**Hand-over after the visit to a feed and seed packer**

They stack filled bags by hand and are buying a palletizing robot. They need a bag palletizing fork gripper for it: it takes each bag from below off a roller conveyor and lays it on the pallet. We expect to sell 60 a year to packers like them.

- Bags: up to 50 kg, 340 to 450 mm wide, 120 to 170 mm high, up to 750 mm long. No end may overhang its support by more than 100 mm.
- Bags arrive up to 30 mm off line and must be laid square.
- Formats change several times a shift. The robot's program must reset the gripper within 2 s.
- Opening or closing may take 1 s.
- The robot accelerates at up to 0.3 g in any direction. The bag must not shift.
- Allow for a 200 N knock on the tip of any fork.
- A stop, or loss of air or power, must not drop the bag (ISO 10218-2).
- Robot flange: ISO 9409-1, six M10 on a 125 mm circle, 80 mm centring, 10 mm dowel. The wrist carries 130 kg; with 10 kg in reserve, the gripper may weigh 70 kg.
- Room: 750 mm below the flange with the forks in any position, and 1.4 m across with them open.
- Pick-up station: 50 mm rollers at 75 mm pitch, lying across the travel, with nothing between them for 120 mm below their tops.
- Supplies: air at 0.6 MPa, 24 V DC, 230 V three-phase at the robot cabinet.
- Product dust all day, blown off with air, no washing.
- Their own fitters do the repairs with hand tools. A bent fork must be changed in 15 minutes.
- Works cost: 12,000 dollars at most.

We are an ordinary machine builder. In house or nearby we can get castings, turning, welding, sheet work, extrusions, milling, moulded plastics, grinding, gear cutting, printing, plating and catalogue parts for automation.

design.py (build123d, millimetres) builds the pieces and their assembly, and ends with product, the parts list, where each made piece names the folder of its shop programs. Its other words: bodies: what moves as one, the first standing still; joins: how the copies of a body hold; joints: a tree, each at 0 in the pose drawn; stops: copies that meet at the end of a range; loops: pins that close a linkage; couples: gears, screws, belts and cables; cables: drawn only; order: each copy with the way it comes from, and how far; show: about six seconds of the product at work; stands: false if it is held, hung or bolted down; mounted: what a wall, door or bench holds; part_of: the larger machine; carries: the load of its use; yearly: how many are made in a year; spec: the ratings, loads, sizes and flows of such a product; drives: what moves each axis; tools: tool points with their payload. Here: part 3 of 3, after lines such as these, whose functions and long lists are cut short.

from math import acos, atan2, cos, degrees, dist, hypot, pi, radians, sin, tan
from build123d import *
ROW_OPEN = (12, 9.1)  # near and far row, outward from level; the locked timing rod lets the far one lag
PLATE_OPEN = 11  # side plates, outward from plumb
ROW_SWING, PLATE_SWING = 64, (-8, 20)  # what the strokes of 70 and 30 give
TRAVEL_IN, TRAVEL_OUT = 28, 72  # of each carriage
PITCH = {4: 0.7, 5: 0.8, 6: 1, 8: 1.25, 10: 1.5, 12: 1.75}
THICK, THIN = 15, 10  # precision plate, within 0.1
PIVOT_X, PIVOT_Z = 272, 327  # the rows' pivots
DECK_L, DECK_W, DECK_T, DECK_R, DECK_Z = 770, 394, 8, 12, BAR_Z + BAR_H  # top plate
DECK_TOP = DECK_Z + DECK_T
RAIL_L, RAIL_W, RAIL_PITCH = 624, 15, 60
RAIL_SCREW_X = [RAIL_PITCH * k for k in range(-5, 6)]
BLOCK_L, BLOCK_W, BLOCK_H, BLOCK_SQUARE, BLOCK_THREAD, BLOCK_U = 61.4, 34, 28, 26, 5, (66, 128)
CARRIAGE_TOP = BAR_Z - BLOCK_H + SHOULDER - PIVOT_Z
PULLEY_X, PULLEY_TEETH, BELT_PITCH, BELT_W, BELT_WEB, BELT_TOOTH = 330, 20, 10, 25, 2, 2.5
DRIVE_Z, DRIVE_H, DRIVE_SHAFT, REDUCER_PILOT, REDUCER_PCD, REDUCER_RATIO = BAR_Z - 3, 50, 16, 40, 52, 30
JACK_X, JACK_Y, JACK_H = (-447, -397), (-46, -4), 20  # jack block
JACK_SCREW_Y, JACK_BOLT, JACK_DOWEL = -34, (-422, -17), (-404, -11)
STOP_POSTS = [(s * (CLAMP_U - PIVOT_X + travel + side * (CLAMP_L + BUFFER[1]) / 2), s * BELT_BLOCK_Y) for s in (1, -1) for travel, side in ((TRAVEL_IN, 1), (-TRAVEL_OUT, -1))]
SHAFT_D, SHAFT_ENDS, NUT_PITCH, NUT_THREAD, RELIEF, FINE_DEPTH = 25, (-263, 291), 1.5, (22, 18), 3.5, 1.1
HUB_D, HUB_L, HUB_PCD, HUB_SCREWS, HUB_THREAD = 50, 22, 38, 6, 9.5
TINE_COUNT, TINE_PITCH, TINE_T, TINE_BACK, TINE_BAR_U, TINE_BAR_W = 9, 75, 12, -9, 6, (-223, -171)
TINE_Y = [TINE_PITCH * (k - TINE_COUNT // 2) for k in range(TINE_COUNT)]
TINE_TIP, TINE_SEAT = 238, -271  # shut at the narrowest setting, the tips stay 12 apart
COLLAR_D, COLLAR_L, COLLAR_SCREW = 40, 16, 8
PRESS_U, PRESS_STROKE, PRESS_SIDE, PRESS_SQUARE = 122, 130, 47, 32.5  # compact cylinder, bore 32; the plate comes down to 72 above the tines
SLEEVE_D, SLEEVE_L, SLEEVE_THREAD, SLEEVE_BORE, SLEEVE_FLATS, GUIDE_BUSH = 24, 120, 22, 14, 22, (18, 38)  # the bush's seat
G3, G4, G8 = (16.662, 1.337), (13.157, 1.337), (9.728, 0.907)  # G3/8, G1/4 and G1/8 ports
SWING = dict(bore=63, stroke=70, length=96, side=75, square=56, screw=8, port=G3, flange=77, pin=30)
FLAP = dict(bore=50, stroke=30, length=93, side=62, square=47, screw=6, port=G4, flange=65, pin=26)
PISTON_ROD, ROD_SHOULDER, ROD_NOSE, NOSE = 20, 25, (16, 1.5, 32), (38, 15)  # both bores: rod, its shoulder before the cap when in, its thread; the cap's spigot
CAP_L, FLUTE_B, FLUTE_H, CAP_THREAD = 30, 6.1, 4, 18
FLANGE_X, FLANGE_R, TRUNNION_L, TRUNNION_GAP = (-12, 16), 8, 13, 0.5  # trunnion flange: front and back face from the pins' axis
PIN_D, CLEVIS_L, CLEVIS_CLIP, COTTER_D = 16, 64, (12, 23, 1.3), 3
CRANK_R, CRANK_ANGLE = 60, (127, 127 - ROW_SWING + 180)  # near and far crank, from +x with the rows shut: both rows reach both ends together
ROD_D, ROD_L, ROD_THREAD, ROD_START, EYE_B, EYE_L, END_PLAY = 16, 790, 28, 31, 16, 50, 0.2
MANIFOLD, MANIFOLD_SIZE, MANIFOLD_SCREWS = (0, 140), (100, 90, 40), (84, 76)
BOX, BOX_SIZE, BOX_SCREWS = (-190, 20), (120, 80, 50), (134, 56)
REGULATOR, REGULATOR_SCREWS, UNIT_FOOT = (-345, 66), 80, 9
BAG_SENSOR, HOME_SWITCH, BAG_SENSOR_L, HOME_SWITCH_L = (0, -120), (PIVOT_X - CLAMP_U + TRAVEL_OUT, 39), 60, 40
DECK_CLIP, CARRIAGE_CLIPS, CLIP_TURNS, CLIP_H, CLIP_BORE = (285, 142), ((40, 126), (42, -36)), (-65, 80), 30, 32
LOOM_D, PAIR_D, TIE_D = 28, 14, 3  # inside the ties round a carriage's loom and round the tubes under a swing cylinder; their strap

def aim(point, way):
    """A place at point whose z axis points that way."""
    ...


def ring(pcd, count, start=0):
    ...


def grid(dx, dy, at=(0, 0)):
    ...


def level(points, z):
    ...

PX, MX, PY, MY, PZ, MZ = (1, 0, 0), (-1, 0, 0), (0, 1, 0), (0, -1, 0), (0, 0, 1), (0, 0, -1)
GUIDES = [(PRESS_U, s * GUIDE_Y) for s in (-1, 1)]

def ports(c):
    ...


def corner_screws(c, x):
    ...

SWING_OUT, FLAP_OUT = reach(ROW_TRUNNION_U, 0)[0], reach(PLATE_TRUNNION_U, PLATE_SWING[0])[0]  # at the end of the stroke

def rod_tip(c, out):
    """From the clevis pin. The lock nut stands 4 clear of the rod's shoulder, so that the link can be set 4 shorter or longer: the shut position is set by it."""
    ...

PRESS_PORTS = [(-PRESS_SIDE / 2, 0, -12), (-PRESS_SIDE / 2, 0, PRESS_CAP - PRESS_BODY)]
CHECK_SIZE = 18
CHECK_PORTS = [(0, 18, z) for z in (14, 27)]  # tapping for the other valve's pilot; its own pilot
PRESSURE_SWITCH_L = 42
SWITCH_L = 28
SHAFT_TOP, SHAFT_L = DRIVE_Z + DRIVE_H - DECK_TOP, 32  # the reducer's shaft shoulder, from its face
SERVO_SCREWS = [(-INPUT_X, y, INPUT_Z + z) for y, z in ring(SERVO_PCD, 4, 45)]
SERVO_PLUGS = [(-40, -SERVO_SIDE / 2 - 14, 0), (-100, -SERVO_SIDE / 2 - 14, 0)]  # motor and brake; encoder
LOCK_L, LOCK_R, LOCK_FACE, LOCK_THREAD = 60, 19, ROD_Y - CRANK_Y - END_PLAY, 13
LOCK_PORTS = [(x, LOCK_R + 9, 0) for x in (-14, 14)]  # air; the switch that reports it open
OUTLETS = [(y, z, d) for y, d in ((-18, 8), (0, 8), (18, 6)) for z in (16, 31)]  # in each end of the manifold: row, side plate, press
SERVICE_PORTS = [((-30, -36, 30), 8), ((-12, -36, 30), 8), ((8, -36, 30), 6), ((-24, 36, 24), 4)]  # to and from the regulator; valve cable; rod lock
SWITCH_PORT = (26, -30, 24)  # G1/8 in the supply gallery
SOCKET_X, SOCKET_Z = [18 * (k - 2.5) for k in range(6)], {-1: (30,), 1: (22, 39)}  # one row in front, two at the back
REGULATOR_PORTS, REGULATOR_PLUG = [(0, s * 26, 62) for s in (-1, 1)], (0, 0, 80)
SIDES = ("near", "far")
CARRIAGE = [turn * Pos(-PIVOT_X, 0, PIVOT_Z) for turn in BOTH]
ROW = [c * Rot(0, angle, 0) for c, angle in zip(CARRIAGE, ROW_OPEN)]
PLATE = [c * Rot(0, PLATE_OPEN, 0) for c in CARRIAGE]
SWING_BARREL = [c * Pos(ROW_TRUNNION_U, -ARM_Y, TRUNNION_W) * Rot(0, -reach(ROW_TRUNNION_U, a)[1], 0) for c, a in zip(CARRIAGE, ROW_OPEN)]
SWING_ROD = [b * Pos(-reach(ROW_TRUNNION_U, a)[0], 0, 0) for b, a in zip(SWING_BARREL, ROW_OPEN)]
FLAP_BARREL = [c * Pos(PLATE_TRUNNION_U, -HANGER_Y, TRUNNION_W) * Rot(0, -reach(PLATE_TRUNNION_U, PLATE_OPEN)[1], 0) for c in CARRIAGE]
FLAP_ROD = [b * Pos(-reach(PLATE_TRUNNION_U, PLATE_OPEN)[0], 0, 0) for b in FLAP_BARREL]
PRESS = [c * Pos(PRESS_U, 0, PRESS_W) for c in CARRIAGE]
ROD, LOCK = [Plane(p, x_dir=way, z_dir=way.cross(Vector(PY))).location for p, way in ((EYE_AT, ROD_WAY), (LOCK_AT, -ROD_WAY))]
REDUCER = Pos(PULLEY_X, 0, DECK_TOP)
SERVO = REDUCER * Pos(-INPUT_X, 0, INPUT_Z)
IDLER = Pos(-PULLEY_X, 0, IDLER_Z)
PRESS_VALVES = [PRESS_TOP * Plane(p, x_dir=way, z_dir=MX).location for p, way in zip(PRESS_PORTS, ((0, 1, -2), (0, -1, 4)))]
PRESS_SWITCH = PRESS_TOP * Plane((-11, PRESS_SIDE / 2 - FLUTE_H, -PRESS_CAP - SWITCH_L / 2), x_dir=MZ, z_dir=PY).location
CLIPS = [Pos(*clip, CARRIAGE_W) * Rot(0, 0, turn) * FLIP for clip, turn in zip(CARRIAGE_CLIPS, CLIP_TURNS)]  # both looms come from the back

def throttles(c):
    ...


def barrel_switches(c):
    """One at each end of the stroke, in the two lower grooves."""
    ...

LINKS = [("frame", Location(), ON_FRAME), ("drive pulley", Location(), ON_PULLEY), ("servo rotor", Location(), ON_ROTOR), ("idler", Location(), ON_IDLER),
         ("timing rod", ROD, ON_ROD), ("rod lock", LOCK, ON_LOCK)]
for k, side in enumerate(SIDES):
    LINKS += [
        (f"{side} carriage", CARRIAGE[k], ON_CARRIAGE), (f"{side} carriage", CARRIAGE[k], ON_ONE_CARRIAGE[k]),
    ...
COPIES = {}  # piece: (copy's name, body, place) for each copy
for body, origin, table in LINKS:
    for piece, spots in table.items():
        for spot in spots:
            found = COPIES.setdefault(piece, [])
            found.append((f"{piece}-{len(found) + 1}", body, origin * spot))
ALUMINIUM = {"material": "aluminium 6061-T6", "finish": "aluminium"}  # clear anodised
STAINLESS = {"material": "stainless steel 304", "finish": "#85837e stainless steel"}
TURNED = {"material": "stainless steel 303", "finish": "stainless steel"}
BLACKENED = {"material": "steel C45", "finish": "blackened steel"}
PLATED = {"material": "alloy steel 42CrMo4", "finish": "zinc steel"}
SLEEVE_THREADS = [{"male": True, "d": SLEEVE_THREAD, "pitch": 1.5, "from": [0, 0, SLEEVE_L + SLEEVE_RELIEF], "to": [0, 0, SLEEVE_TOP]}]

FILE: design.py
def threads(male, d, pitch, points, way, length):
    return [{"male": male, "d": d, "pitch": pitch, "from": list(p), "to": [a + length * b for a, b in zip(p, way)]} for p in points]


MADE = {
    **dict.fromkeys(["Side bar", "Datum bar", "End member", "Wrist adapter", "Stop post", "Idler post", "Idler plate", "Pulley disc", "Belt block", "Belt clamp",
                     "Drive cheek", "Plain cheek", "Trunnion bracket", "Drive arm", "Plain arm", "Cross tie", "Tine bar", "Plate lever", "Plate hanger", "Plate bar"], ALUMINIUM),
    **dict.fromkeys(["Tine", "Near crank", "Far crank"], {**ALUMINIUM, "material": "aluminium 7075-T6"}),
    **dict.fromkeys(["Swing trunnion", "Plate trunnion"], {**ALUMINIUM, "finish": "black anodised aluminium"}),
    "Top plate": {**ALUMINIUM, "threads": threads(False, 12, 1, [(*HOME_SWITCH, 0)], PZ, DECK_T) + threads(False, 18, 1, [(*BAG_SENSOR, 0)], PZ, DECK_T)},
    "Jack block": {**ALUMINIUM, "threads": threads(False, 12, PITCH[12], [(JACK_X[0], JACK_SCREW_Y, JACK_H / 2)], PX, 24)},
    "Carriage plate": {**ALUMINIUM, "threads": threads(False, SLEEVE_THREAD, 1.5, level(GUIDES, 0), PZ, THICK)},
    "Guide sleeve": {**ALUMINIUM, "finish": "dark grey anodised aluminium", "threads": SLEEVE_THREADS},
    **dict.fromkeys(["Side plate", "Press plate"], STAINLESS),
    "Thrust plate": {**STAINLESS, "finish": "stainless steel"},
    **dict.fromkeys(["Idler axle", "Bearing spacer", "Guide rod"], TURNED),
    **dict.fromkeys(["Lock pin", "Eye pin"], PLATED),
    "Timing rod": {"material": "hardened shaft steel", "finish": "chrome", "threads": threads(True, 12, PITCH[12], [(0, 0, 0)], PZ, ROD_THREAD)},
    "Pivot shaft": {"material": "steel C45", "finish": "chrome"},
    "Arm hub": BLACKENED,
}
STANDARD = {  # every screw, set screw, shaft nut, guide sleeve and crank pin goes in with medium thread locker, which no join names
    "ISO4762 M4x12": ["Block screw"], "ISO4762 M4x20": ["Rail screw"], "ISO4762 M5x16": ["Unit screw", "Reducer screw"], "ISO4762 M5x20": ["Servo screw"],
    "ISO4762 M5x25": ["Belt clamp screw"], "ISO4762 M5x30": ["Hub screw"], "ISO4762 M6x16": ["Deck clip screw"], "ISO4762 M6x20": ["End screw", "Thrust screw"],
    "ISO4762 M6x25": ["Tine screw", "Hanger screw", "Belt block screw", "Carriage clip screw"],
    "ISO4762 M6x30": ["Tie screw", "Bracket screw", "Press barrel screw"], "ISO4762 M6x35": ["Arm screw", "Plate flange screw"],
    "ISO4762 M8x20": ["Deck screw", "Post screw"], "ISO4762 M8x25": ["Slide screw", "Pinch screw"], "ISO4762 M8x30": ["Cheek screw"], "ISO4762 M8x35": ["Swing flange screw"],
    "ISO4762 M10x25": ["Adapter screw"],
    "ISO7380 M6x16": ["Guide rod screw"], "ISO7380 M8x16": ["Press rod screw"], "ISO4026 M5x8": ["Hub set screw"], "ISO4026 M8x8": ["Collar screw"],
    "ISO4017 M8x25": ["Axle bolt"], "ISO4017 M8x40": ["Pulley bolt"], "ISO4017 M12x45": ["Jack bolt"], "ISO4017 M12x70": ["Jack screw"],
    "ISO4032 M12": ["Jack nut"], "ISO4032 M20x1.5": ["Shaft nut"], "ISO4035 M12": ["Rod end nut"], "ISO4035 M12x1": ["Home switch nut"],
    "ISO4035 M16x1.5": ["Swing rod nut", "Plate rod nut"], "ISO7040 M6": ["Plate nut"], "ISO7040 M12": ["Eye nut"],
    "ISO7089 M8": ["Post washer"], "ISO7089 M12": ["Jack washer"], "ISO7089 M20": ["Shaft washer"], "DIN6799 12": ["Plate clip"],
    "ISO2338 6x20": ["Deck dowel", "Adapter dowel", "Jack dowel", "Cheek dowel", "Bracket dowel", "Hanger dowel"], "ISO2338 10x20": ["Flange dowel"],
    "ISO2338 16x30": ["Swing trunnion pin"], "ISO2338 16x26": ["Plate trunnion pin"], "STUD M6x25": ["Plate stud"],
    "BEARING 6002": ["Idler inner ring", "Idler outer ring"],
}


def unit(name, finish, grams, material="steel", **more):
    return {"bought": name, "finish": finish, "material": material, "grams": grams, **more}


def bush(size, grams, kind="sintered bronze"):
    return unit(f"{kind} bush {size}", "bronze", grams, kind)


def cylinder_set(kind, c, out, grams):
    d, pitch, length = ROD_NOSE
    name = f"short profile air cylinder, bore {c['bore']}, stroke {c['stroke']}, rod end M{d}x{pitch}x{length}, double acting, cushioned, 1 MPa, with two 24 V PNP switches"
    return {
        f"{kind} barrel": unit(name, "aluminium", grams[0], "aluminium",
                               threads=threads(False, c["screw"], PITCH[c["screw"]], corner_screws(c, FLANGE_X[1]), PX, CAP_THREAD) + threads(False, *c["port"], ports(c), PZ, 10)),
        f"{kind} rod": unit(name, "chrome", grams[1], threads=threads(True, d, pitch, [(rod_tip(c, out), 0, 0)], PX, length)),
        f"{kind} switch": unit(name, "black plastic", 6, "PA6"),
        f"{kind} clevis": unit(f"rod clevis DIN 71752 M{d}x{pitch}", "zinc steel", 270, threads=threads(False, d, pitch, [(CLEVIS_L / 2, 0, 0)], PX, CLEVIS_L / 2)),
    }


REDUCER_NAME = f"right-angle planetary reducer, 60 frame, {REDUCER_RATIO}:1, 35 N m, 56 N m peak, 1650 N radial"
SERVO_NAME = "AC servo motor 200 W 230 V, 0.64 N m, 1.9 N m peak, 3000 rpm, with 24 V brake and absolute encoder"
PRESS_NAME, GUIDE_NAME = f"compact air cylinder ISO 21287, bore 32, stroke {PRESS_STROKE}, double acting, 1 MPa, with one 24 V PNP switch", f"linear guide size 15, rail {RAIL_L} with ball blocks"
ROD_END_NAME = "rod end ISO 12240-4, 12, female M12"
BOUGHT = {
    **{piece: {"bought": name, "finish": "zinc steel"} for name, pieces in STANDARD.items() for piece in pieces},
    "Flange bolt": {"bought": "ISO4017 M10x30", "finish": "zinc steel", "hosted": True},
    "Rail": unit(GUIDE_NAME, "steel", 905),
    "Guide block": unit(GUIDE_NAME, "dark green plastic", 180, threads=threads(False, 4, 0.7, level(grid(BLOCK_SQUARE, BLOCK_SQUARE), BLOCK_H), MZ, BLOCK_THREAD)),
    "Buffer": unit("polyurethane buffer sleeve 14x22x15, 90 Shore A", "black rubber", 4, "polyurethane rubber"),
    "Belt": unit("timing belt 25 DT10 1520, steel-corded polyurethane, joined endless", "light grey plastic", 220, "polyurethane rubber"),
    "Drive pulley": unit("timing pulley 20 T10, bore 16 with keyway", "aluminium", 270, "aluminium"),
    "Idler pulley": unit("flanged idler pulley 20 T10, bored for two 6002", "aluminium", 180, "aluminium"),
    "Idler spacer": unit("spacer sleeve 15.2x20x12", "zinc steel", 12),
    "Idler circlip": unit("circlip DIN 471 15x1", "blackened steel", 1, "spring steel", flexible=True),
    "Pulley key": unit("parallel key DIN 6885 5x5x25", "steel", 5), "Hub key": unit("parallel key DIN 6885 A 8x7x36", "steel", 15), "Crank key": unit("parallel key DIN 6885 B 6x6x25", "steel", 7),
    "Reducer housing": unit(REDUCER_NAME, "aluminium", 1100, "aluminium",
                            threads=threads(False, 5, 0.8, level(ring(REDUCER_PCD, 4, 45), 0), PZ, 12) + threads(False, 5, 0.8, SERVO_SCREWS, PX, 14)),
    "Reducer output": unit(REDUCER_NAME, "steel", 400, threads=threads(False, 8, 1.25, [(0, 0, SHAFT_TOP - SHAFT_L)], PZ, 20)),
    "Reducer input": unit(REDUCER_NAME, "steel", 150),
    "Servo stator": unit(SERVO_NAME, "black paint", 1050, "aluminium"), "Servo rotor": unit(SERVO_NAME, "steel", 300),
    "Pivot inner ring": unit("ball bearing 6904-2RS 20x37x9", "steel", 13), "Pivot outer ring": unit("ball bearing 6904-2RS 20x37x9", "steel", 24),
    "Trunnion bush": bush("16x20x12", 9), "Arm bush": bush("16x20x15", 11), "Crank bush": bush("ISO 4379 16x20x22", 22, "phosphor bronze"),
    "Hanger bush": bush("25x30x12", 17), "Lever bush": bush("16x20x12", 9), "Guide bush": bush("12x18x40, flange 25x3, with graphite plugs", 52, "phosphor bronze"),
    "Collar": unit("shaft collar DIN 705 25", "zinc steel", 93, threads=threads(False, COLLAR_SCREW, PITCH[COLLAR_SCREW], [(COLLAR_D / 2, 0, COLLAR_L / 2)], MX, (COLLAR_D - SHAFT_D) / 2)),
    **cylinder_set("Swing", SWING, SWING_OUT, (1270, 520)), **cylinder_set("Plate", FLAP, FLAP_OUT, (870, 390)),
    "Swing pin": unit("clevis pin ISO 2341 B 16 with cross hole", "zinc steel", 70), "Plate pin": unit("clevis pin 16 with groove", "zinc steel", 65),
    "Swing clip": unit("spring cotter (R-clip) DIN 11024, wire 3, for a pin of 16", "zinc steel", 6, "spring steel", flexible=True),
    "Swing throttle": unit("pilot check valve with speed controller and manual bleed, G3/8, push-in 8, pilot 4", "nickel", 95, "brass", threads=threads(True, *G3, [(0, 0, 0)], MZ, 8)),
    "Plate throttle": unit("speed controller G1/4, push-in 8", "nickel", 35, "brass", threads=threads(True, *G4, [(0, 0, 0)], MZ, 7)),
    "Disc washer": unit("large washer ISO 7093 8.4x24x2", "zinc steel", 6),

    "Press barrel": unit(PRESS_NAME, "aluminium", 510, "aluminium",
                         threads=threads(False, 6, 1, level(grid(PRESS_SQUARE, PRESS_SQUARE), 0), MZ, 18) + threads(False, *G8, PRESS_PORTS, PX, 7)),
    "Press rod": unit(PRESS_NAME, "chrome", 173, threads=threads(False, 8, 1.25, [(0, 0, 0)], PZ, 16)),
    "Press throttle": unit("speed controller G1/8, push-in 6", "nickel", 18, "brass", threads=threads(True, *G8, [(0, 0, 0)], MZ, 5)),
    "Press switch": unit(PRESS_NAME, "black plastic", 6, "PA6"),
    "Rod lock": unit("rod lock (clamping brake) for a hardened 16 rod, spring applied, air released, 4000 N, with 24 V PNP release switch", "zinc steel", 520,
                     threads=threads(False, 12, 1.75, [(0, -LOCK_FACE, 0)], PY, LOCK_THREAD)),
    "Rod end": unit(ROD_END_NAME, "zinc steel", 90, threads=threads(False, 12, 1.75, [(EYE_L, 0, 0)], MX, 22)),
    "Rod end ball": unit(ROD_END_NAME, "steel", 20), "Eye spacer": unit("spacer sleeve 12.5x18x14", "zinc steel", 15),
    "Valve manifold": unit("valve manifold 24 V 1 W a coil, spring-centred 5/3 valves with manual override (one exhaust centre, two closed centre), one 3/2 valve",
                           "light grey plastic", 750, "aluminium", threads=threads(False, *G8, [SWITCH_PORT], PY, 9)),
    "Pressure switch": unit("pressure switch G1/8 24 V PNP, set to 0.55 MPa", "black plastic", 35, "PA6", threads=threads(True, *G8, [(0, 0, 0)], MZ, 7)),
    "Junction box": unit("junction box 24 V, 24 points and 2 analogue, with through connectors for motor and encoder", "grey plastic", 450, "PC"),
    "Regulator": unit("proportional pressure regulator 24 V 4 W, 0.01 to 0.6 MPa, 0-10 V command and feedback, push-in 8", "grey plastic", 250, "aluminium"),
    "Bag sensor": unit("diffuse optical sensor M18 24 V PNP, range 400", "nickel", 55, "brass", threads=threads(True, 18, 1, [(0, 0, 0)], PZ, 55)),
    "Bag sensor nut": unit("sensor nut M18x1", "nickel", 8, "brass", threads=threads(False, 18, 1, [(0, 0, 0)], PZ, 4)),
    "Home switch": unit("inductive switch M12 24 V PNP, factor 1, range 4", "nickel", 22, "brass", threads=threads(True, 12, 1, [(0, 0, 0)], PZ, 35)),
    "Hose clip": unit("hose clip 32 with M6 insert", "black plastic", 12, "PA6", threads=threads(False, 6, 1, [(0, 0, 0)], PZ, 12)),
}


def of(body, *pieces):
    """The names of these pieces' copies on that body."""
    return [name for piece in pieces for name, owner, _ in COPIES[piece] if owner == body]


def every(*pieces):
    return [name for piece in pieces for name, _, _ in COPIES[piece]]


def spot(place, point=(0, 0, 0)):
    return [round(v, 3) for v in (place * Pos(*point)).position]


def way(place, direction):
    return [round(v, 5) for v in (place * Pos(*direction)).position - place.position]


PLACE = {name: place for copies in COPIES.values() for name, _, place in copies}


def put(names, direction=PZ, travel=150, place=Location()):
    return {"put": [names] if isinstance(names, str) else names, "from": way(place, direction), "travel": travel}


def led(names, moves, place=Location()):
    """Put in by several moves, given from its place outward."""
    return {"put": [names] if isinstance(names, str) else names, "path": [way(place, move) for move in moves]}


def driven(names, travel=60, direction=PZ):
    """Screws, nuts, pins and bushes come along their own axes; those that come the same way share a step."""
    steps = {}
    for name in names:
        steps.setdefault(tuple(round(v, 3) + 0.0 for v in way(PLACE[name], direction)), []).append(name)
    return [put(same, direction, travel, PLACE[same[0]]) for same in steps.values()]


def group(name, first, *steps):
    return {"group": name, "steps": [{"put": [first] if isinstance(first, str) else first}, *steps]}


def cylinder_steps(side, kind, place):
    barrel, rod = f"{side} {kind.lower()} barrel", f"{side} {kind.lower()} rod"
    return [group(f"{barrel} flange", of(barrel, f"{kind} trunnion"), *driven(of(barrel, f"{kind} trunnion pin"), 40)),
            group(barrel, of(barrel, f"{kind} barrel", f"{kind} switch") + of(rod, f"{kind} rod"), put(f"@{barrel} flange", MX, 200, place), *driven(of(barrel, f"{kind} flange screw"), 160),
                  put(of(rod, f"{kind} rod nut"), MX, 60, place), put(of(rod, f"{kind} clevis"), MX, 60, place), *driven(of(barrel, f"{kind} throttle")))]


def carriage_steps(k):
    side, c, r, p = SIDES[k], CARRIAGE[k], ROW[k], PLATE[k]
    carriage, row, plate, press = (f"{side} {link}" for link in ("carriage", "row", "plate", "press"))
    hubs = of(row, "Arm hub")[::1 - 2 * k]  # the drive arm's first
    hub_screws, brackets, bushes = of(row, "Hub screw"), of(carriage, "Trunnion bracket"), of(carriage, "Trunnion bush")
    inner, outer = of(row, "Pivot inner ring")[::1 - 2 * k], of(carriage, "Pivot outer ring")
    fixings = [driven(of(carriage, "Bracket dowel")[n:n + 2], 110) + driven(of(carriage, "Bracket screw")[n:n + 2], 110) for n in (0, 2, 4)]
    return [
        group(f"{side} sheet", of(plate, "Side plate"), *driven(of(plate, "Plate stud"), 40, MZ)),
        group(f"{side} lever", of(plate, "Plate lever"), *driven([of(plate, "Hanger bush")[0], *of(plate, "Lever bush")], 30)),
        group(f"{side} hanger", of(plate, "Plate hanger"), *driven(of(plate, "Hanger bush")[1:], 30, MZ)),
        group(plate, of(plate, "Plate bar"), *driven(of(plate, "Hanger dowel"), 30), put(f"@{side} lever", MY, 40, p), put(f"@{side} hanger", PY, 40, p),
              *driven(of(plate, "Hanger screw")), put(f"@{side} sheet", PX, 60, p), *driven(of(plate, "Plate nut"), 130)),
        group(f"{side} drive arm", of(row, "Drive arm"), *driven(of(row, "Arm bush"), 30, MZ), put(hubs[0], PY, 30, r), *driven(hub_screws[:HUB_SCREWS])),
        group(f"{side} plain arm", of(row, "Plain arm"), put(hubs[1], MY, 30, r), *driven(hub_screws[HUB_SCREWS:])),
        group(row, f"@{plate}", put(of(row, "Pivot shaft"), PY, 560), *driven(of(row, "Collar"), 200), *driven(of(row, "Collar screw"), 100), *driven(of(row, "Hub key"), 100),
              put(f"@{side} drive arm", MY, 150, r), put(f"@{side} plain arm", PY, 150, r), *driven(of(row, "Hub set screw"), 100),
              put(of(row, "Cross tie"), MX, 100, r), *driven(of(row, "Tie screw"), 120)),
        group(f"{side} comb", of(row, "Tine bar"), put(of(row, "Tine"), MX, 330, r), *driven(of(row, "Tine screw"), 90)),
        *cylinder_steps(side, "Swing", SWING_BARREL[k]), *cylinder_steps(side, "Plate", FLAP_BARREL[k]),
        *[group(f"{side} bracket {n + 1}", bracket, *driven([bush], 30)) for n, (bracket, bush) in enumerate(zip(brackets, bushes[1:]))],
        group(f"{side} drive cheek", of(carriage, "Drive cheek"), put([inner[0], outer[0]], PY, 30, c), put(bushes[0], PY, 30, c)),
        group(f"{side} plain cheek", of(carriage, "Plain cheek"), put([inner[1], outer[1]], MY, 30, c)),
        *[group(f"{side} guide {n + 1}", sleeve, put(bush, MZ, 60)) for n, (sleeve, bush) in enumerate(zip(of(carriage, "Guide sleeve"), of(carriage, "Guide bush")))],
        group(f"{side} press cylinder", of(carriage, "Press barrel", "Press switch") + of(press, "Press rod"), *driven(of(carriage, "Press throttle"))),
        group(carriage, of(carriage, "Carriage plate"), put(of(carriage, "Guide block"), PZ, 40), *driven(of(carriage, "Block screw")),  # pressed against the seats' outer flanks
              put(f"@{side} guide 1", MZ, 100), put(f"@{side} guide 2", MZ, 160), put(f"@{side} press cylinder", MZ, 200), *driven(of(carriage, "Press barrel screw"), 110),
              put(of(carriage, "Hose clip"), MZ, 200), *driven(of(carriage, "Carriage clip screw"), 110),
              put(f"@{side} bracket 3", MZ, 200), *fixings[2], put(f"@{side} plate barrel", MY, 200, c), put(f"@{side} bracket 2", MY, 150, c), *fixings[1],
              put(f"@{side} bracket 1", MZ, 200), *fixings[0],
              put(f"@{side} swing barrel", MY, 150, c), led(f"@{row}", [(-40, 0, 0), (0, 0, -60), (-400, 0, 0)], c),
              led(of(f"{side} plate rod", "Plate pin"), [(0, -40, 0), (-150, 0, 0)], c), *driven(of(f"{side} swing rod", "Swing pin"), 130),
              *driven(of(f"{side} plate rod", "Plate clip"), 120, MX), *driven(of(f"{side} swing rod", "Swing clip"), 120, PX),
              put(f"@{side} drive cheek", MY, 100, c), put(f"@{side} plain cheek", PY, 100, c), *driven(of(carriage, "Cheek dowel"), 110), *driven(of(carriage, "Cheek screw"), 110),
              *driven(of(row, "Bearing spacer"), 100), *driven(of(row, "Shaft washer")[:1]), *driven(of(row, "Shaft nut")[:1])),
    ]


def last_steps(k):
    """What hangs under a carriage goes on once the belt is fast, so that a straight driver reaches every screw."""
    side, press = SIDES[k], f"{SIDES[k]} press"
    return [*driven(of(f"{side} carriage", "Belt block screw"), 420), put(of(press, "Guide rod"), MZ, 450), put(of(press, "Press plate"), MZ, 240),
            *driven(of(press, "Press rod screw", "Guide rod screw"), 240), put(f"@{side} comb", MZ, 160, ROW[k]), *driven(of(f"{side} row", "Arm screw"), 90)]


DECK_PINS, RAIL_SCREWS = every("Deck dowel"), every("Rail screw")
ORDER = [
    *carriage_steps(0), *carriage_steps(1),
    group("idler wheel", "Idler pulley-1", put(["Idler inner ring-1", "Idler outer ring-1"], MZ, 30), put("Idler spacer-1", PZ, 30),
          put(["Idler inner ring-2", "Idler outer ring-2"], PZ, 30)),
    group("tensioner", "Idler plate-1", put("Idler axle-1", PZ, 30), put("Pulley disc-1", MZ, 30), *driven(["Disc washer-1"]), *driven(["Axle bolt-1"]), put("@idler wheel", PZ, 60),
          put("Idler circlip-1", MX, 130), put("Jack dowel-1", PZ, 70), put("Jack block-1", PZ, 70), *driven(["Jack bolt-1"], 90), *driven(["Jack washer-1"]), *driven(every("Jack nut"))),
    # The belt is clamped on the bench, with half of its teeth between the clamps each way; it comes out downward again, with the gripper on the robot
    group("belt", "@tensioner", {"put": ["Belt-1"], "in_place": "wound"},
          *[step for side, c in zip(SIDES, CARRIAGE) for step in (led(of(f"{side} carriage", "Belt clamp"), [(0, 6, 0), (0, 0, 90)], c),
                                                                  put(of(f"{side} carriage", "Belt block"), MY, 60, c), *driven(of(f"{side} carriage", "Belt clamp screw"), 120))]),
    group("gear motor", ["Reducer housing-1", "Reducer output-1", "Reducer input-1"], put(["Servo stator-1", "Servo rotor-1"], MX, 60), *driven(every("Servo screw"), 150)),
    *[group(f"stop {n + 1}", post, put(sleeve, PZ, 30)) for n, (post, sleeve) in enumerate(zip(every("Stop post"), every("Buffer")))],
    group("valves", "Valve manifold-1", *driven(["Pressure switch-1"])),
    group("front bar", "Side bar-1", put(DECK_PINS[::2], PZ, 30)), group("rear bar", "Datum bar-1", put(DECK_PINS[1::2], PZ, 30)),
    group("far crank", "Far crank-1", put("Eye pin-1", MY, 80), put("Eye spacer-1", PY, 60)),
    group("rod", "Timing rod-1", put("Rod end nut-1", MX, 40, ROD), put(["Rod end-1", "Rod end ball-1"], MX, 60, ROD)),
    group("near crank", "Near crank-1", put("Crank bush-1", MY, 40), put("Rod lock-1", PY, 30), put("Lock pin-1", MY, 50), put("@rod", MX, 320, ROD)),
    {"put": ["Top plate-1"]}, put("Adapter dowel-1", PZ, 30), put("Wrist adapter-1", PZ, 40), *driven(every("Adapter screw")), put("Flange dowel-1", PZ, 30),
    put("@gear motor", PZ, 180), *driven(every("Reducer screw"), 90), *driven(["Pulley key-1"], 80), put("Drive pulley-1", MZ, 60),
    *[put(f"@stop {n + 1}", MZ, 100) for n in range(len(STOP_POSTS))], put("Idler post-1", MZ, 100), *driven(every("Post screw"), 150),
    put("@front bar", MZ, 80), put("@rear bar", MZ, 80), put("End member-1", MZ, 80), *driven(every("End screw")), *driven(every("Deck screw"), 150),
    led("@valves", [(0, 40, 0), (0, 0, 150)]), put(every("Junction box", "Regulator", "Hose clip")[:4], PZ, 150),
    *driven(every("Unit screw", "Deck clip screw"), 150), put(every("Bag sensor", "Home switch"), PZ, 150), put(every("Bag sensor nut", "Home switch nut"), PZ, 150),
    # The master rail is pressed to its shoulder and tightened. The other's screws are only run in, and tightened one by one behind the near carriage as it is pushed along
    put("Rail-2", MZ, 40), *driven(RAIL_SCREWS[len(RAIL_SCREW_X):]), put("Rail-1", MZ, 40), *driven(RAIL_SCREWS[:len(RAIL_SCREW_X)]),
    put("Thrust plate-1", MX, 200), *driven(every("Thrust screw"), 200), put("@belt", MZ, 120), *driven(["Post washer-1"]), *driven(["Slide screw-1"]),
    put("Pulley disc-2", MZ, 60), *driven(["Disc washer-2"]), *driven(["Pulley bolt-1"], 80), *driven(["Jack screw-1"], 120),
    put("@near carriage", PX, 900), put("@far carriage", PX, 620), *last_steps(0), *last_steps(1),
    *driven(every("Crank key"), 320), put("@far crank", PY, 60), put("@near crank", PY, 80), *driven(["Eye nut-1"], 80),
    *driven(every("Shaft washer")[1::2], 100), *driven(every("Shaft nut")[1::2], 100), *driven(every("Pinch screw"), 100),
    *[led(name, [(0, 0, -32), (6 * PLACE[name].position.X / 10, 6 * PLACE[name].position.Y / 10, 0), (0, 0, 120)]) for name in every("Flange bolt")],
]


def pairs(these, those, how):
    return [[a, b, how] for a, b in zip(these, those, strict=True)]


def twice(names):
    return [name for name in names for _ in range(2)]


JOINS = [*pairs(DECK_PINS, every("Side bar", "Datum bar") * 2, "press"), *pairs(every("Adapter dowel", "Flange dowel"), every("Wrist adapter") * 2, "press"),
         ["Jack dowel-1", "Idler plate-1", "press"], ["Idler circlip-1", "Idler axle-1", "snap"], ["Pulley key-1", "Reducer output-1", "press"],
         *pairs(every("Idler outer ring"), every("Idler pulley") * 2, "press"),
         ["Crank bush-1", "Near crank-1", "press"], *pairs(every("Guide bush"), every("Guide sleeve"), "press"),
         *pairs(every("Arm bush"), every("Drive arm"), "press"), *pairs(every("Lever bush"), every("Plate lever"), "press"),
         *pairs(every("Swing trunnion pin", "Plate trunnion pin"), twice(every("Swing trunnion", "Plate trunnion")), "press"),
         *pairs(every("Bracket dowel"), twice(every("Trunnion bracket")), "press"), *pairs(every("Hanger dowel"), twice(twice(every("Plate bar"))), "press"),
         *pairs(every("Near crank", "Far crank"), every("Pivot shaft"), "clamp"),
         *pairs(every("Swing clip", "Plate clip"), every("Swing pin", "Plate pin"), "snap")]
JOINTS = [{"name": "drive pulley", "type": "hinge", "on": "frame", "moves": "drive pulley", "at": spot(REDUCER), "axis": PZ},
          {"name": "idler", "type": "hinge", "on": "frame", "moves": "idler", "at": spot(IDLER), "axis": PZ},
          {"name": "servo rotor", "type": "hinge", "on": "frame", "moves": "servo rotor", "at": spot(SERVO), "axis": PX}]
LOOPS, STOPS, DRIVES, TOOLS = [], [], [], []
for k, side in enumerate(SIDES):
    c, (carriage, row, plate, press) = CARRIAGE[k], (f"{side} {link}" for link in ("carriage", "row", "plate", "press"))
    cheeks, shaft = of(carriage, "Drive cheek", "Plain cheek"), of(row, "Pivot shaft")
    JOINS += [*pairs(of(carriage, "Cheek dowel"), [cheeks[0]] * 2 + [cheeks[1]] * 2, "press"), *pairs(of(carriage, "Pivot outer ring"), cheeks, "press"),
              *pairs(of(carriage, "Trunnion bush"), [cheeks[0], *of(carriage, "Trunnion bracket")], "press"), *pairs(of(row, "Hub key", "Crank key"), shaft * 3, "press"),
              *pairs(of(plate, "Hanger bush"), of(plate, "Plate lever", "Plate hanger"), "press"), *pairs(of(plate, "Plate stud"), of(plate, "Side plate") * 4, "press")]  # the studs are clinched
    JOINTS += [
        {"name": f"{side} width", "type": "slide", "on": "frame", "moves": carriage, "at": spot(c, (PRESS_U, 0, CARRIAGE_TOP)), "axis": way(c, MX), "range": [-TRAVEL_IN, TRAVEL_OUT],
         "after": {"near row": 20, "far row": 20}},  # it is set with the rows open
        {"name": row, "type": "hinge", "on": carriage, "moves": row, "at": spot(c), "axis": way(c, PY), "range": [-ROW_OPEN[k], ROW_SWING - ROW_OPEN[k]], "after": {plate: -PLATE_OPEN}},
        {"name": plate, "type": "hinge", "on": carriage, "moves": plate, "at": spot(c), "axis": way(c, PY), "range": [a - PLATE_OPEN for a in PLATE_SWING], "after": {row: 15}},
        {"name": press, "type": "slide", "on": carriage, "moves": press, "at": spot(PRESS[k]), "axis": MZ, "range": [0, PRESS_STROKE]},
    ]
    for kind, size, link, barrel, rod, out in (("swing", SWING, row, SWING_BARREL[k], SWING_ROD[k], SWING_OUT), ("plate", FLAP, plate, FLAP_BARREL[k], FLAP_ROD[k], FLAP_OUT)):
        left = out - dist(spot(barrel), spot(rod))
        ends = of(f"{side} {kind} barrel", f"{kind.title()} barrel") + of(f"{side} {kind} rod", f"{kind.title()} rod")
        JOINTS += [{"name": f"{side} {kind} trunnion", "type": "hinge", "on": carriage, "moves": f"{side} {kind} barrel", "at": spot(barrel), "axis": way(c, PY), "range": [-7, 4]},
                   {"name": f"{side} {kind} stroke", "type": "slide", "on": f"{side} {kind} barrel", "moves": f"{side} {kind} rod", "at": spot(barrel), "axis": way(barrel, MX),
                    "range": [left - size["stroke"], left]}]
        LOOPS.append({"between": [f"{side} {kind} rod", link], "at": spot(rod), "axis": PY})
        STOPS += [{"joint": f"{side} {kind} stroke", "at": end, "between": ends} for end in JOINTS[-1]["range"]]
        # closing at 0.6 MPa, when shut and at the best lever; opening gives a tenth less for a row and a sixth less for a plate
        DRIVES.append({"joint": link, "by": ends, **({"rated": 104, "peak": 122, "speed": 115} if link == row else {"rated": 62, "peak": 74, "speed": 90})})
    press_ends = of(carriage, "Press barrel") + of(press, "Press rod")
    STOPS += [{"joint": press, "at": end, "between": press_ends} for end in (0, PRESS_STROKE)]
    STOPS += [{"joint": f"{side} width", "at": end, "between": [*of(carriage, "Belt block"), buffer]} for end, buffer in zip((-TRAVEL_IN, TRAVEL_OUT), every("Buffer")[2 * k:])]
    DRIVES.append({"joint": press, "by": press_ends, "rated": 415, "peak": 482, "speed": 300})  # up and down at 0.6 MPa; the controller sets the pressure for each bag
    TOOLS.append({"on": of(row, "Tine")[TINE_COUNT // 2], "at": spot(ROW[k], (165, 0, TINE_SEAT)), "payload_kg": 25})  # half of a 50 kg bag
# The rod lock's spring holds "rod setting", except while the width changes
JOINTS += [{"name": "rod eye", "type": "hinge", "on": "far row", "moves": "timing rod", "at": spot(ROD), "axis": PY, "range": [-18, 68]},
           {"name": "rod setting", "type": "slide", "on": "timing rod", "moves": "rod lock", "at": spot(LOCK), "axis": way(ROD, PX), "range": [-125, 215],
            "holds_by": ["Rod lock-1", "Timing rod-1"]}]
LOOPS.append({"between": ["rod lock", "near row"], "at": spot(LOCK), "axis": PY})
# 0.64 N m x 30 x 0.9 gives 17 N m, 540 N at the belt. The amplifier is limited to 20 N m, 630 N; unlimited, the motor's 52 N m stay within the reducer's peak
DRIVES.append({"joint": "near width", "by": ["Servo stator-1", "Servo rotor-1"], "rated": 500, "peak": 630, "speed": 200, "brake": True})
BELT_MM = PULLEY_TEETH * BELT_PITCH / 360  # a degree of the pulley
COUPLES = [
    {"follows": "drive pulley", "drive": "near width", "ratio": -1 / BELT_MM, "between": ["Drive pulley-1", "Belt clamp-1"], "belt": "Belt-1"},
    {"follows": "far width", "drive": "drive pulley", "ratio": -BELT_MM, "between": ["Belt clamp-2", "Drive pulley-1"], "belt": "Belt-1"},
    {"follows": "idler", "drive": "drive pulley", "between": ["Idler pulley-1", "Drive pulley-1"], "belt": "Belt-1"},
    {"follows": "servo rotor", "drive": "drive pulley", "ratio": REDUCER_RATIO, "between": ["Reducer input-1", "Reducer output-1"], "unit": True},
]


def far_row(width, near):
    """The far row's angle that the timing rod gives, once it has been locked with both rows open."""
    span = 2 * (PIVOT_X + width)
    (x, z), (open_x, open_z) = [ring(2 * CRANK_R, 1, CRANK_ANGLE[0] - angle)[0] for angle in (near, ROW_SWING)]
    eye_x, eye_z = ring(2 * CRANK_R, 1, CRANK_ANGLE[1] + ROW_SWING)[0]
    rod, gap = hypot(span + eye_x - open_x, eye_z - open_z), hypot(span - x, z)
    return degrees(atan2(z, x - span) + acos((gap ** 2 + CRANK_R ** 2 - rod ** 2) / (2 * gap * CRANK_R))) - CRANK_ANGLE[1]


def move(seconds, width, near, plates, presses=0):
    """The near row in degrees outward from shut, the side plates outward from plumb."""
    to = {"near width": width}
    for side, row, drawn in zip(SIDES, (near, far_row(width, near)), ROW_OPEN):
        to |= {f"{side} row": round(row - drawn, 2), f"{side} plate": plates - PLATE_OPEN, f"{side} press": presses}
    return {"move": to, "seconds": seconds}


def swing(width, start, end, plates, steps=6):
    """Both rows, tied by the locked rod."""
    return [{**move(0.6 / steps, width, start + (end - start) * (n + 1) / steps, plates), "steady": True} for n in range(steps)]


OPEN, SHUT, (SQUARE, WIDE), BAG_WIDTH = ROW_SWING - 0.3, 0.2, PLATE_SWING, 60
SHOW = [*swing(0, ROW_OPEN[0], OPEN, PLATE_OPEN), move(0.8, BAG_WIDTH, OPEN, WIDE),
        move(0.4, BAG_WIDTH, OPEN, SQUARE), *swing(BAG_WIDTH, OPEN, SHUT, SQUARE), move(0.6, BAG_WIDTH, SHUT, SQUARE, 102),
        move(0.6, BAG_WIDTH, SHUT, SQUARE), *swing(BAG_WIDTH, SHUT, OPEN, SQUARE),
        move(0.8, 0, OPEN, PLATE_OPEN), *swing(0, OPEN, ROW_OPEN[0], PLATE_OPEN)]


# ---------------------------------------------------------------- air and wiring
# Air, 0.6 MPa: 12 feed from the cell's lockable dump valve to the manifold; 8 tubes to the swing and side plate cylinders; 6 tubes, through the regulator, to the presses;
#   4 tubes to the rod lock, and crosswise between the two check valves of each swing cylinder, as their pilots.
#   A blocked row puts 2600 N into the timing rod, whose lock holds 4000.
#   Interlocks: plates open and width changes only with both rows reported open, the width only with the lock reported open as well; rows shut only with both plates
#   reported in and the lock closed; no bag is lifted unless the pressure switch reports 0.55 MPa.
# 24 V, fused at 2 A in the robot cabinet, through the junction box's signal connector: seven valve coils (1 W each, 6 cable); regulator (4 W, with 0-10 V out and back, 4 cable);
#   four swing, four side plate and two press switches, lock switch, pressure switch, bag sensor and home switch (PNP inputs, 10 mA each, a lead each);
#   servo brake (0.3 A, two cores of the motor cable, on the amplifier's brake output).
# 230 V three-phase, 1.6 A rated and limited to 1.9 A, from the servo amplifier in the cabinet through the box's motor connector: width servo (7 cable, 4 x 0.75 and 2 x 0.5, with earth).
# 5 V, 0.2 A, from the amplifier through the box's encoder connector: absolute encoder (6 cable, shielded).
# The cell's two-channel stop takes the amplifier's torque off and the coils' 24 V. Brake and rod lock close, and the 5/3 valves spring to their middles, which stops all six
#   cylinders where they are: the rows' valve vents its tubes, so that the check valves in the ports shut, as they also do if a tube bursts; the other two valves block.
#   Trapped air is let out by the check valves' bleed buttons and, with the feed dumped, by the valves' manual overrides.
def via(body, place, point, direction):
    return [body, spot(place, point), way(place, Vector(direction).normalized())]


def deck(point, direction):
    return via("frame", Pos(0, 0, DECK_TOP), point, direction)


def strand(loom, a, b):
    """One tube or lead of a loom, a across and b above its middle."""
    across, ahead, points = Vector(PY), Vector(loom[0][2]), []
    for body, point, direction in loom:
        before, ahead = ahead, Vector(direction)
        across -= (before + ahead) * (across.dot(ahead) / (1 + before.dot(ahead)))  # it follows the bends without twisting
        points.append([body, spot(Pos(Vector(point) + across * a + ahead.cross(across) * b)), direction])
    return points


def cable(d, finish, *through):
    return {"d": d, "finish": finish, "through": list(through)}


def cable_tie(point, bore):
    """A strap once round the loom, at that point of its way."""
    body, middle, direction = point
    place = aim(middle, direction)
    return cable(TIE_D, "black plastic", *[via(body, place * Rot(0, 0, 60 * n), ((bore + TIE_D) / 2, 0, 0), PY) for n in range(7)])


# The looms' ways, as (point, direction): from the deck's clip round the rear bar, and from there to the carriage's clip and down
DECK_LOOMS = [[((s * (DECK_CLIP[0] - 20), DECK_CLIP[1], CLIP_H), (s, 0, 0)), ((s * (DECK_CLIP[0] + 10), DECK_CLIP[1], CLIP_H), (s, 0, 0)), ((s * 345, 192, CLIP_H), PY),
               ((s * 350, 238, -20), MZ), ((s * 346, 222, -78), (-s * 0.3, -1, -1))] for s in (-1, 1)]
LOOM_LEADS = [[((8, 162, 90), (3, -2, -1))], [((-4, -150, 108), (1, 3, 0)), ((22, -95, 98), (1, 3, -0.7))]]
LOOM_TAILS = [[((44, 70, 88), MY), ((48, 14, 40), MZ)], [((48, 26, 44), MZ)]]
TUBE, LEAD_WIRE, SERVO_CABLE = "#1f3f8f plastic", "black rubber", "#4f6b35 plastic"
STRANDS = [(-4.2, -4.2), (-4.2, 4.2), (4.2, -4.2), (4.2, 4.2), (11.2, 0), (-11.2, 0), (0, 10.5), (-3, -10.5), (3, -10.5), (-4, 10.5), (4, 10.5)]  # four 8, two 6, five leads
SOCKET = {s: [(BOX[0] + x, BOX[1] + s * (BOX_SIZE[1] / 2 + 10), z) for z in SOCKET_Z[s] for x in SOCKET_X] for s in (-1, 1)}
CABLES, TIES = [], []
for k, side in enumerate(SIDES):
    s, c, carriage, barrel, flap = 2 * k - 1, CARRIAGE[k], f"{side} carriage", f"{side} swing barrel", f"{side} plate barrel"
    fixed, leads, tails = [deck(*point) for point in DECK_LOOMS[k]], *[[via(carriage, c, *point) for point in points[k]] for points in (LOOM_LEADS, LOOM_TAILS)]
    loom = [*fixed, *leads, *[via(carriage, c * CLIPS[k], (x, 0, CLIP_H), PX) for x in (-10, 10)], *tails]
    under = [via(carriage, c, (76, -40, -8), (1, -4, -0.5)), via(carriage, c, (96, -118, -14), (2, -3, 0))]
    pair = [via(barrel, SWING_BARREL[k], (34, 32, -62), (4, -1, 0)), via(barrel, SWING_BARREL[k], (104, 20, -56), PX)]
    TIES += [*[cable_tie(point, LOOM_D) for point in fixed[2:] + leads + tails], cable_tie(pair[1], PAIR_D)]
    checks, valves = [SWING_BARREL[k] * valve for valve in throttles(SWING)], [FLAP_BARREL[k] * valve for valve in throttles(FLAP)]
    tubes = [(8, barrel, checks[0], CHECK_SIZE, under), (8, barrel, checks[1], CHECK_SIZE, [*under, pair[0], *strand(pair[1:], -3, 0)]),
             (8, flap, valves[0], 16, [via(carriage, c, (62, -30, -2), (0, -1, 0))]), (8, flap, valves[1], 16, [under[0], via(carriage, c, (120, -80, -22), (3, -1, 0))]),
             (6, carriage, c * PRESS_VALVES[0], 12, [via(carriage, c, (72, 38, -8), (3, 3, -2)), via(carriage, c, (92, 66, 0), (1, 1, 2))]), (6, carriage, c * PRESS_VALVES[1], 12, [])]
    for (y, z, _), offset, (d, body, valve, size, ends) in zip(OUTLETS, STRANDS, tubes):
        CABLES.append(cable(d, TUBE, deck((s * (MANIFOLD_SIZE[0] / 2 + 4), MANIFOLD[1] + y, z), (s, 0, 0)), *strand(loom, *offset), *ends, via(body, valve, (1.3 * size, 0, size), MX)))
    for n, (front, rear) in enumerate((CHECK_PORTS, CHECK_PORTS[::-1])):
        CABLES.append(cable(4, TUBE, via(barrel, checks[0], front, PY), *strand(pair[1:], 3.5, 2.2 - 4.4 * n),
                            via(barrel, checks[1], (18, 40, rear[2]), MX), via(barrel, checks[1], rear, MY)))
    switches = [*[(barrel, SWING_BARREL[k] * place, [*under, pair[0]]) for place in barrel_switches(SWING)],
                *[(flap, FLAP_BARREL[k] * place, [under[0], via(carriage, c, (104, -80, -16), (2, -1, 0))]) for place in barrel_switches(FLAP)],
                (carriage, c * PRESS_SWITCH, [via(carriage, c, (78, 50, 12), (2, 2, 1)), via(carriage, c, (100, 54, 64), (0, -1, 2))])]
    for socket, offset, (body, switch, ends) in zip(SOCKET[1][len(SOCKET_X) * k:], STRANDS[6:], switches):
        past = [deck((-10, 94, 76), PX)] * k
        CABLES.append(cable(3, LEAD_WIRE, deck(socket, PY), *past, *strand(loom, *offset), *ends, via(body, switch, (SWITCH_L / 2 - 4, 0, FLUTE_H + 2), MZ)))
SERVICE = [(MANIFOLD[0] + x, MANIFOLD[1] + y, z) for (x, y, z), _ in SERVICE_PORTS]
for n, (x, y, z) in enumerate(REGULATOR_PORTS):
    CABLES.append(cable(8, TUBE, deck(SERVICE[n], MY), deck((SERVICE[n][0] - 36, 68 - 10 * n, 42), (-1, 0, 0.3)), deck((-200, 80 + 10 * n, 110), (-3, 0, 2)),
                        deck((-320, 40 + 12 * n, 186 - 12 * n), MX), deck((-368, 40 + 24 * n, 130), (1, 4 * n, -8)), deck((REGULATOR[0], REGULATOR[1] + y, z - 2), MZ)))
CABLES += [
    cable(6, LEAD_WIRE, deck((BOX[0] + BOX_SIZE[0] / 2 + 10, BOX[1], 30), PX), deck((-62, 48, 27), (1, 1, 0)), deck((-16, 72, 27), PX), deck(SERVICE[2], PY)),
    cable(4, LEAD_WIRE, deck(SOCKET[-1][5], MY), deck((-60, -110, 80), (2, -1, 1)), via("frame", PLACE["Bag sensor-1"], (0, 0, BAG_SENSOR_L), MZ)),
    cable(4, LEAD_WIRE, deck(SOCKET[-1][4], MY), deck((0, -92, 12), PX), deck((160, 0, 12), (1, 1, 0)), deck((232, 66, 62), (2, -1, 1)),
          via("frame", PLACE["Home switch-1"], (0, 0, HOME_SWITCH_L), MZ)),
    cable(7, SERVO_CABLE, deck(SOCKET[-1][0], MY), deck((-120, -155, 20), PX), deck((60, -155, 45), (2, 0, 1)), deck((204, -140, 123), (2, 0, 1)), deck((290, -140, 150), PX),
          deck((322, -140, 112), (-1, 0, -4)), deck((270, -125, 68), (-2, 1, -1)), via("frame", SERVO, SERVO_PLUGS[0], PY)),
    cable(6, SERVO_CABLE, deck(SOCKET[-1][1], MY), deck((-90, -135, 42), (3, -1, 1)), deck((6, -140, 155), (2, 0, 3)), deck((135, -140, 248), (4, 0, 1)),
          deck((168, -140, 205), (-1, 0, -4)), deck((135, -125, 100), (0, 1, -3)), via("frame", SERVO, SERVO_PLUGS[1], PY)),
    cable(4, LEAD_WIRE, deck(SOCKET[-1][2], MY), deck((-262, -70, 50), MX), deck((-335, 0, 112), PY), deck((REGULATOR[0], REGULATOR[1], REGULATOR_PLUG[2]), MZ)),
    cable(4, LEAD_WIRE, deck(SOCKET[-1][3], MY), deck((-110, -62, 52), PX), deck((-52, 40, 50), (1, 1, 0)), via("frame", PLACE["Pressure switch-1"], (0, 0, PRESSURE_SWITCH_L), MZ)),
    *[cable(4, LEAD_WIRE, deck(start, PY), deck((-70 - 6 * n, 235, 6), (-1, 1, -1)), via("rod lock", LOCK, (70 + 6 * n, 52, 10), (-1, 0, -2)),
            via("rod lock", LOCK, (20 + 8 * n, 62, -52 + 8 * n), MX), via("rod lock", LOCK, port, MY)) for n, (start, port) in enumerate(zip((SERVICE[3], SOCKET[1][5]), LOCK_PORTS))],
]

product = {
    "name": "Bag palletizing fork gripper", "yearly": 60, "part_of": "palletizing robot", "stands": False, "mounted": ["Wrist adapter-1"],
    "pieces": {**{name: {"folder": name.lower().replace(" ", "_"), **how} for name, how in MADE.items()}, **BOUGHT},
    "bodies": {body: of(body, *COPIES) for body, _, _ in LINKS},
    "joins": JOINS, "joints": JOINTS, "loops": LOOPS, "stops": STOPS, "couples": COUPLES, "drives": DRIVES, "tools": TOOLS, "order": ORDER, "show": SHOW,
    "cables": CABLES + TIES, "carries": [{"on": every("Tine"), "newtons": 500}],
    "spec": {"grams": 55000,
             "volts": 24, "mates": [["Wrist adapter-1", "PCD 125"]],
             "loads": [{"on": f"Press plate-{k + 1}", "newtons": 482, "way": PZ} for k in range(2)]
             + [{"on": "Tine-1", "newtons": 200, "way": MZ, "at": spot(ROW[0], (TINE_TIP - 6, TINE_Y[0], TINE_SEAT))}]},  # a knock on one tip
}
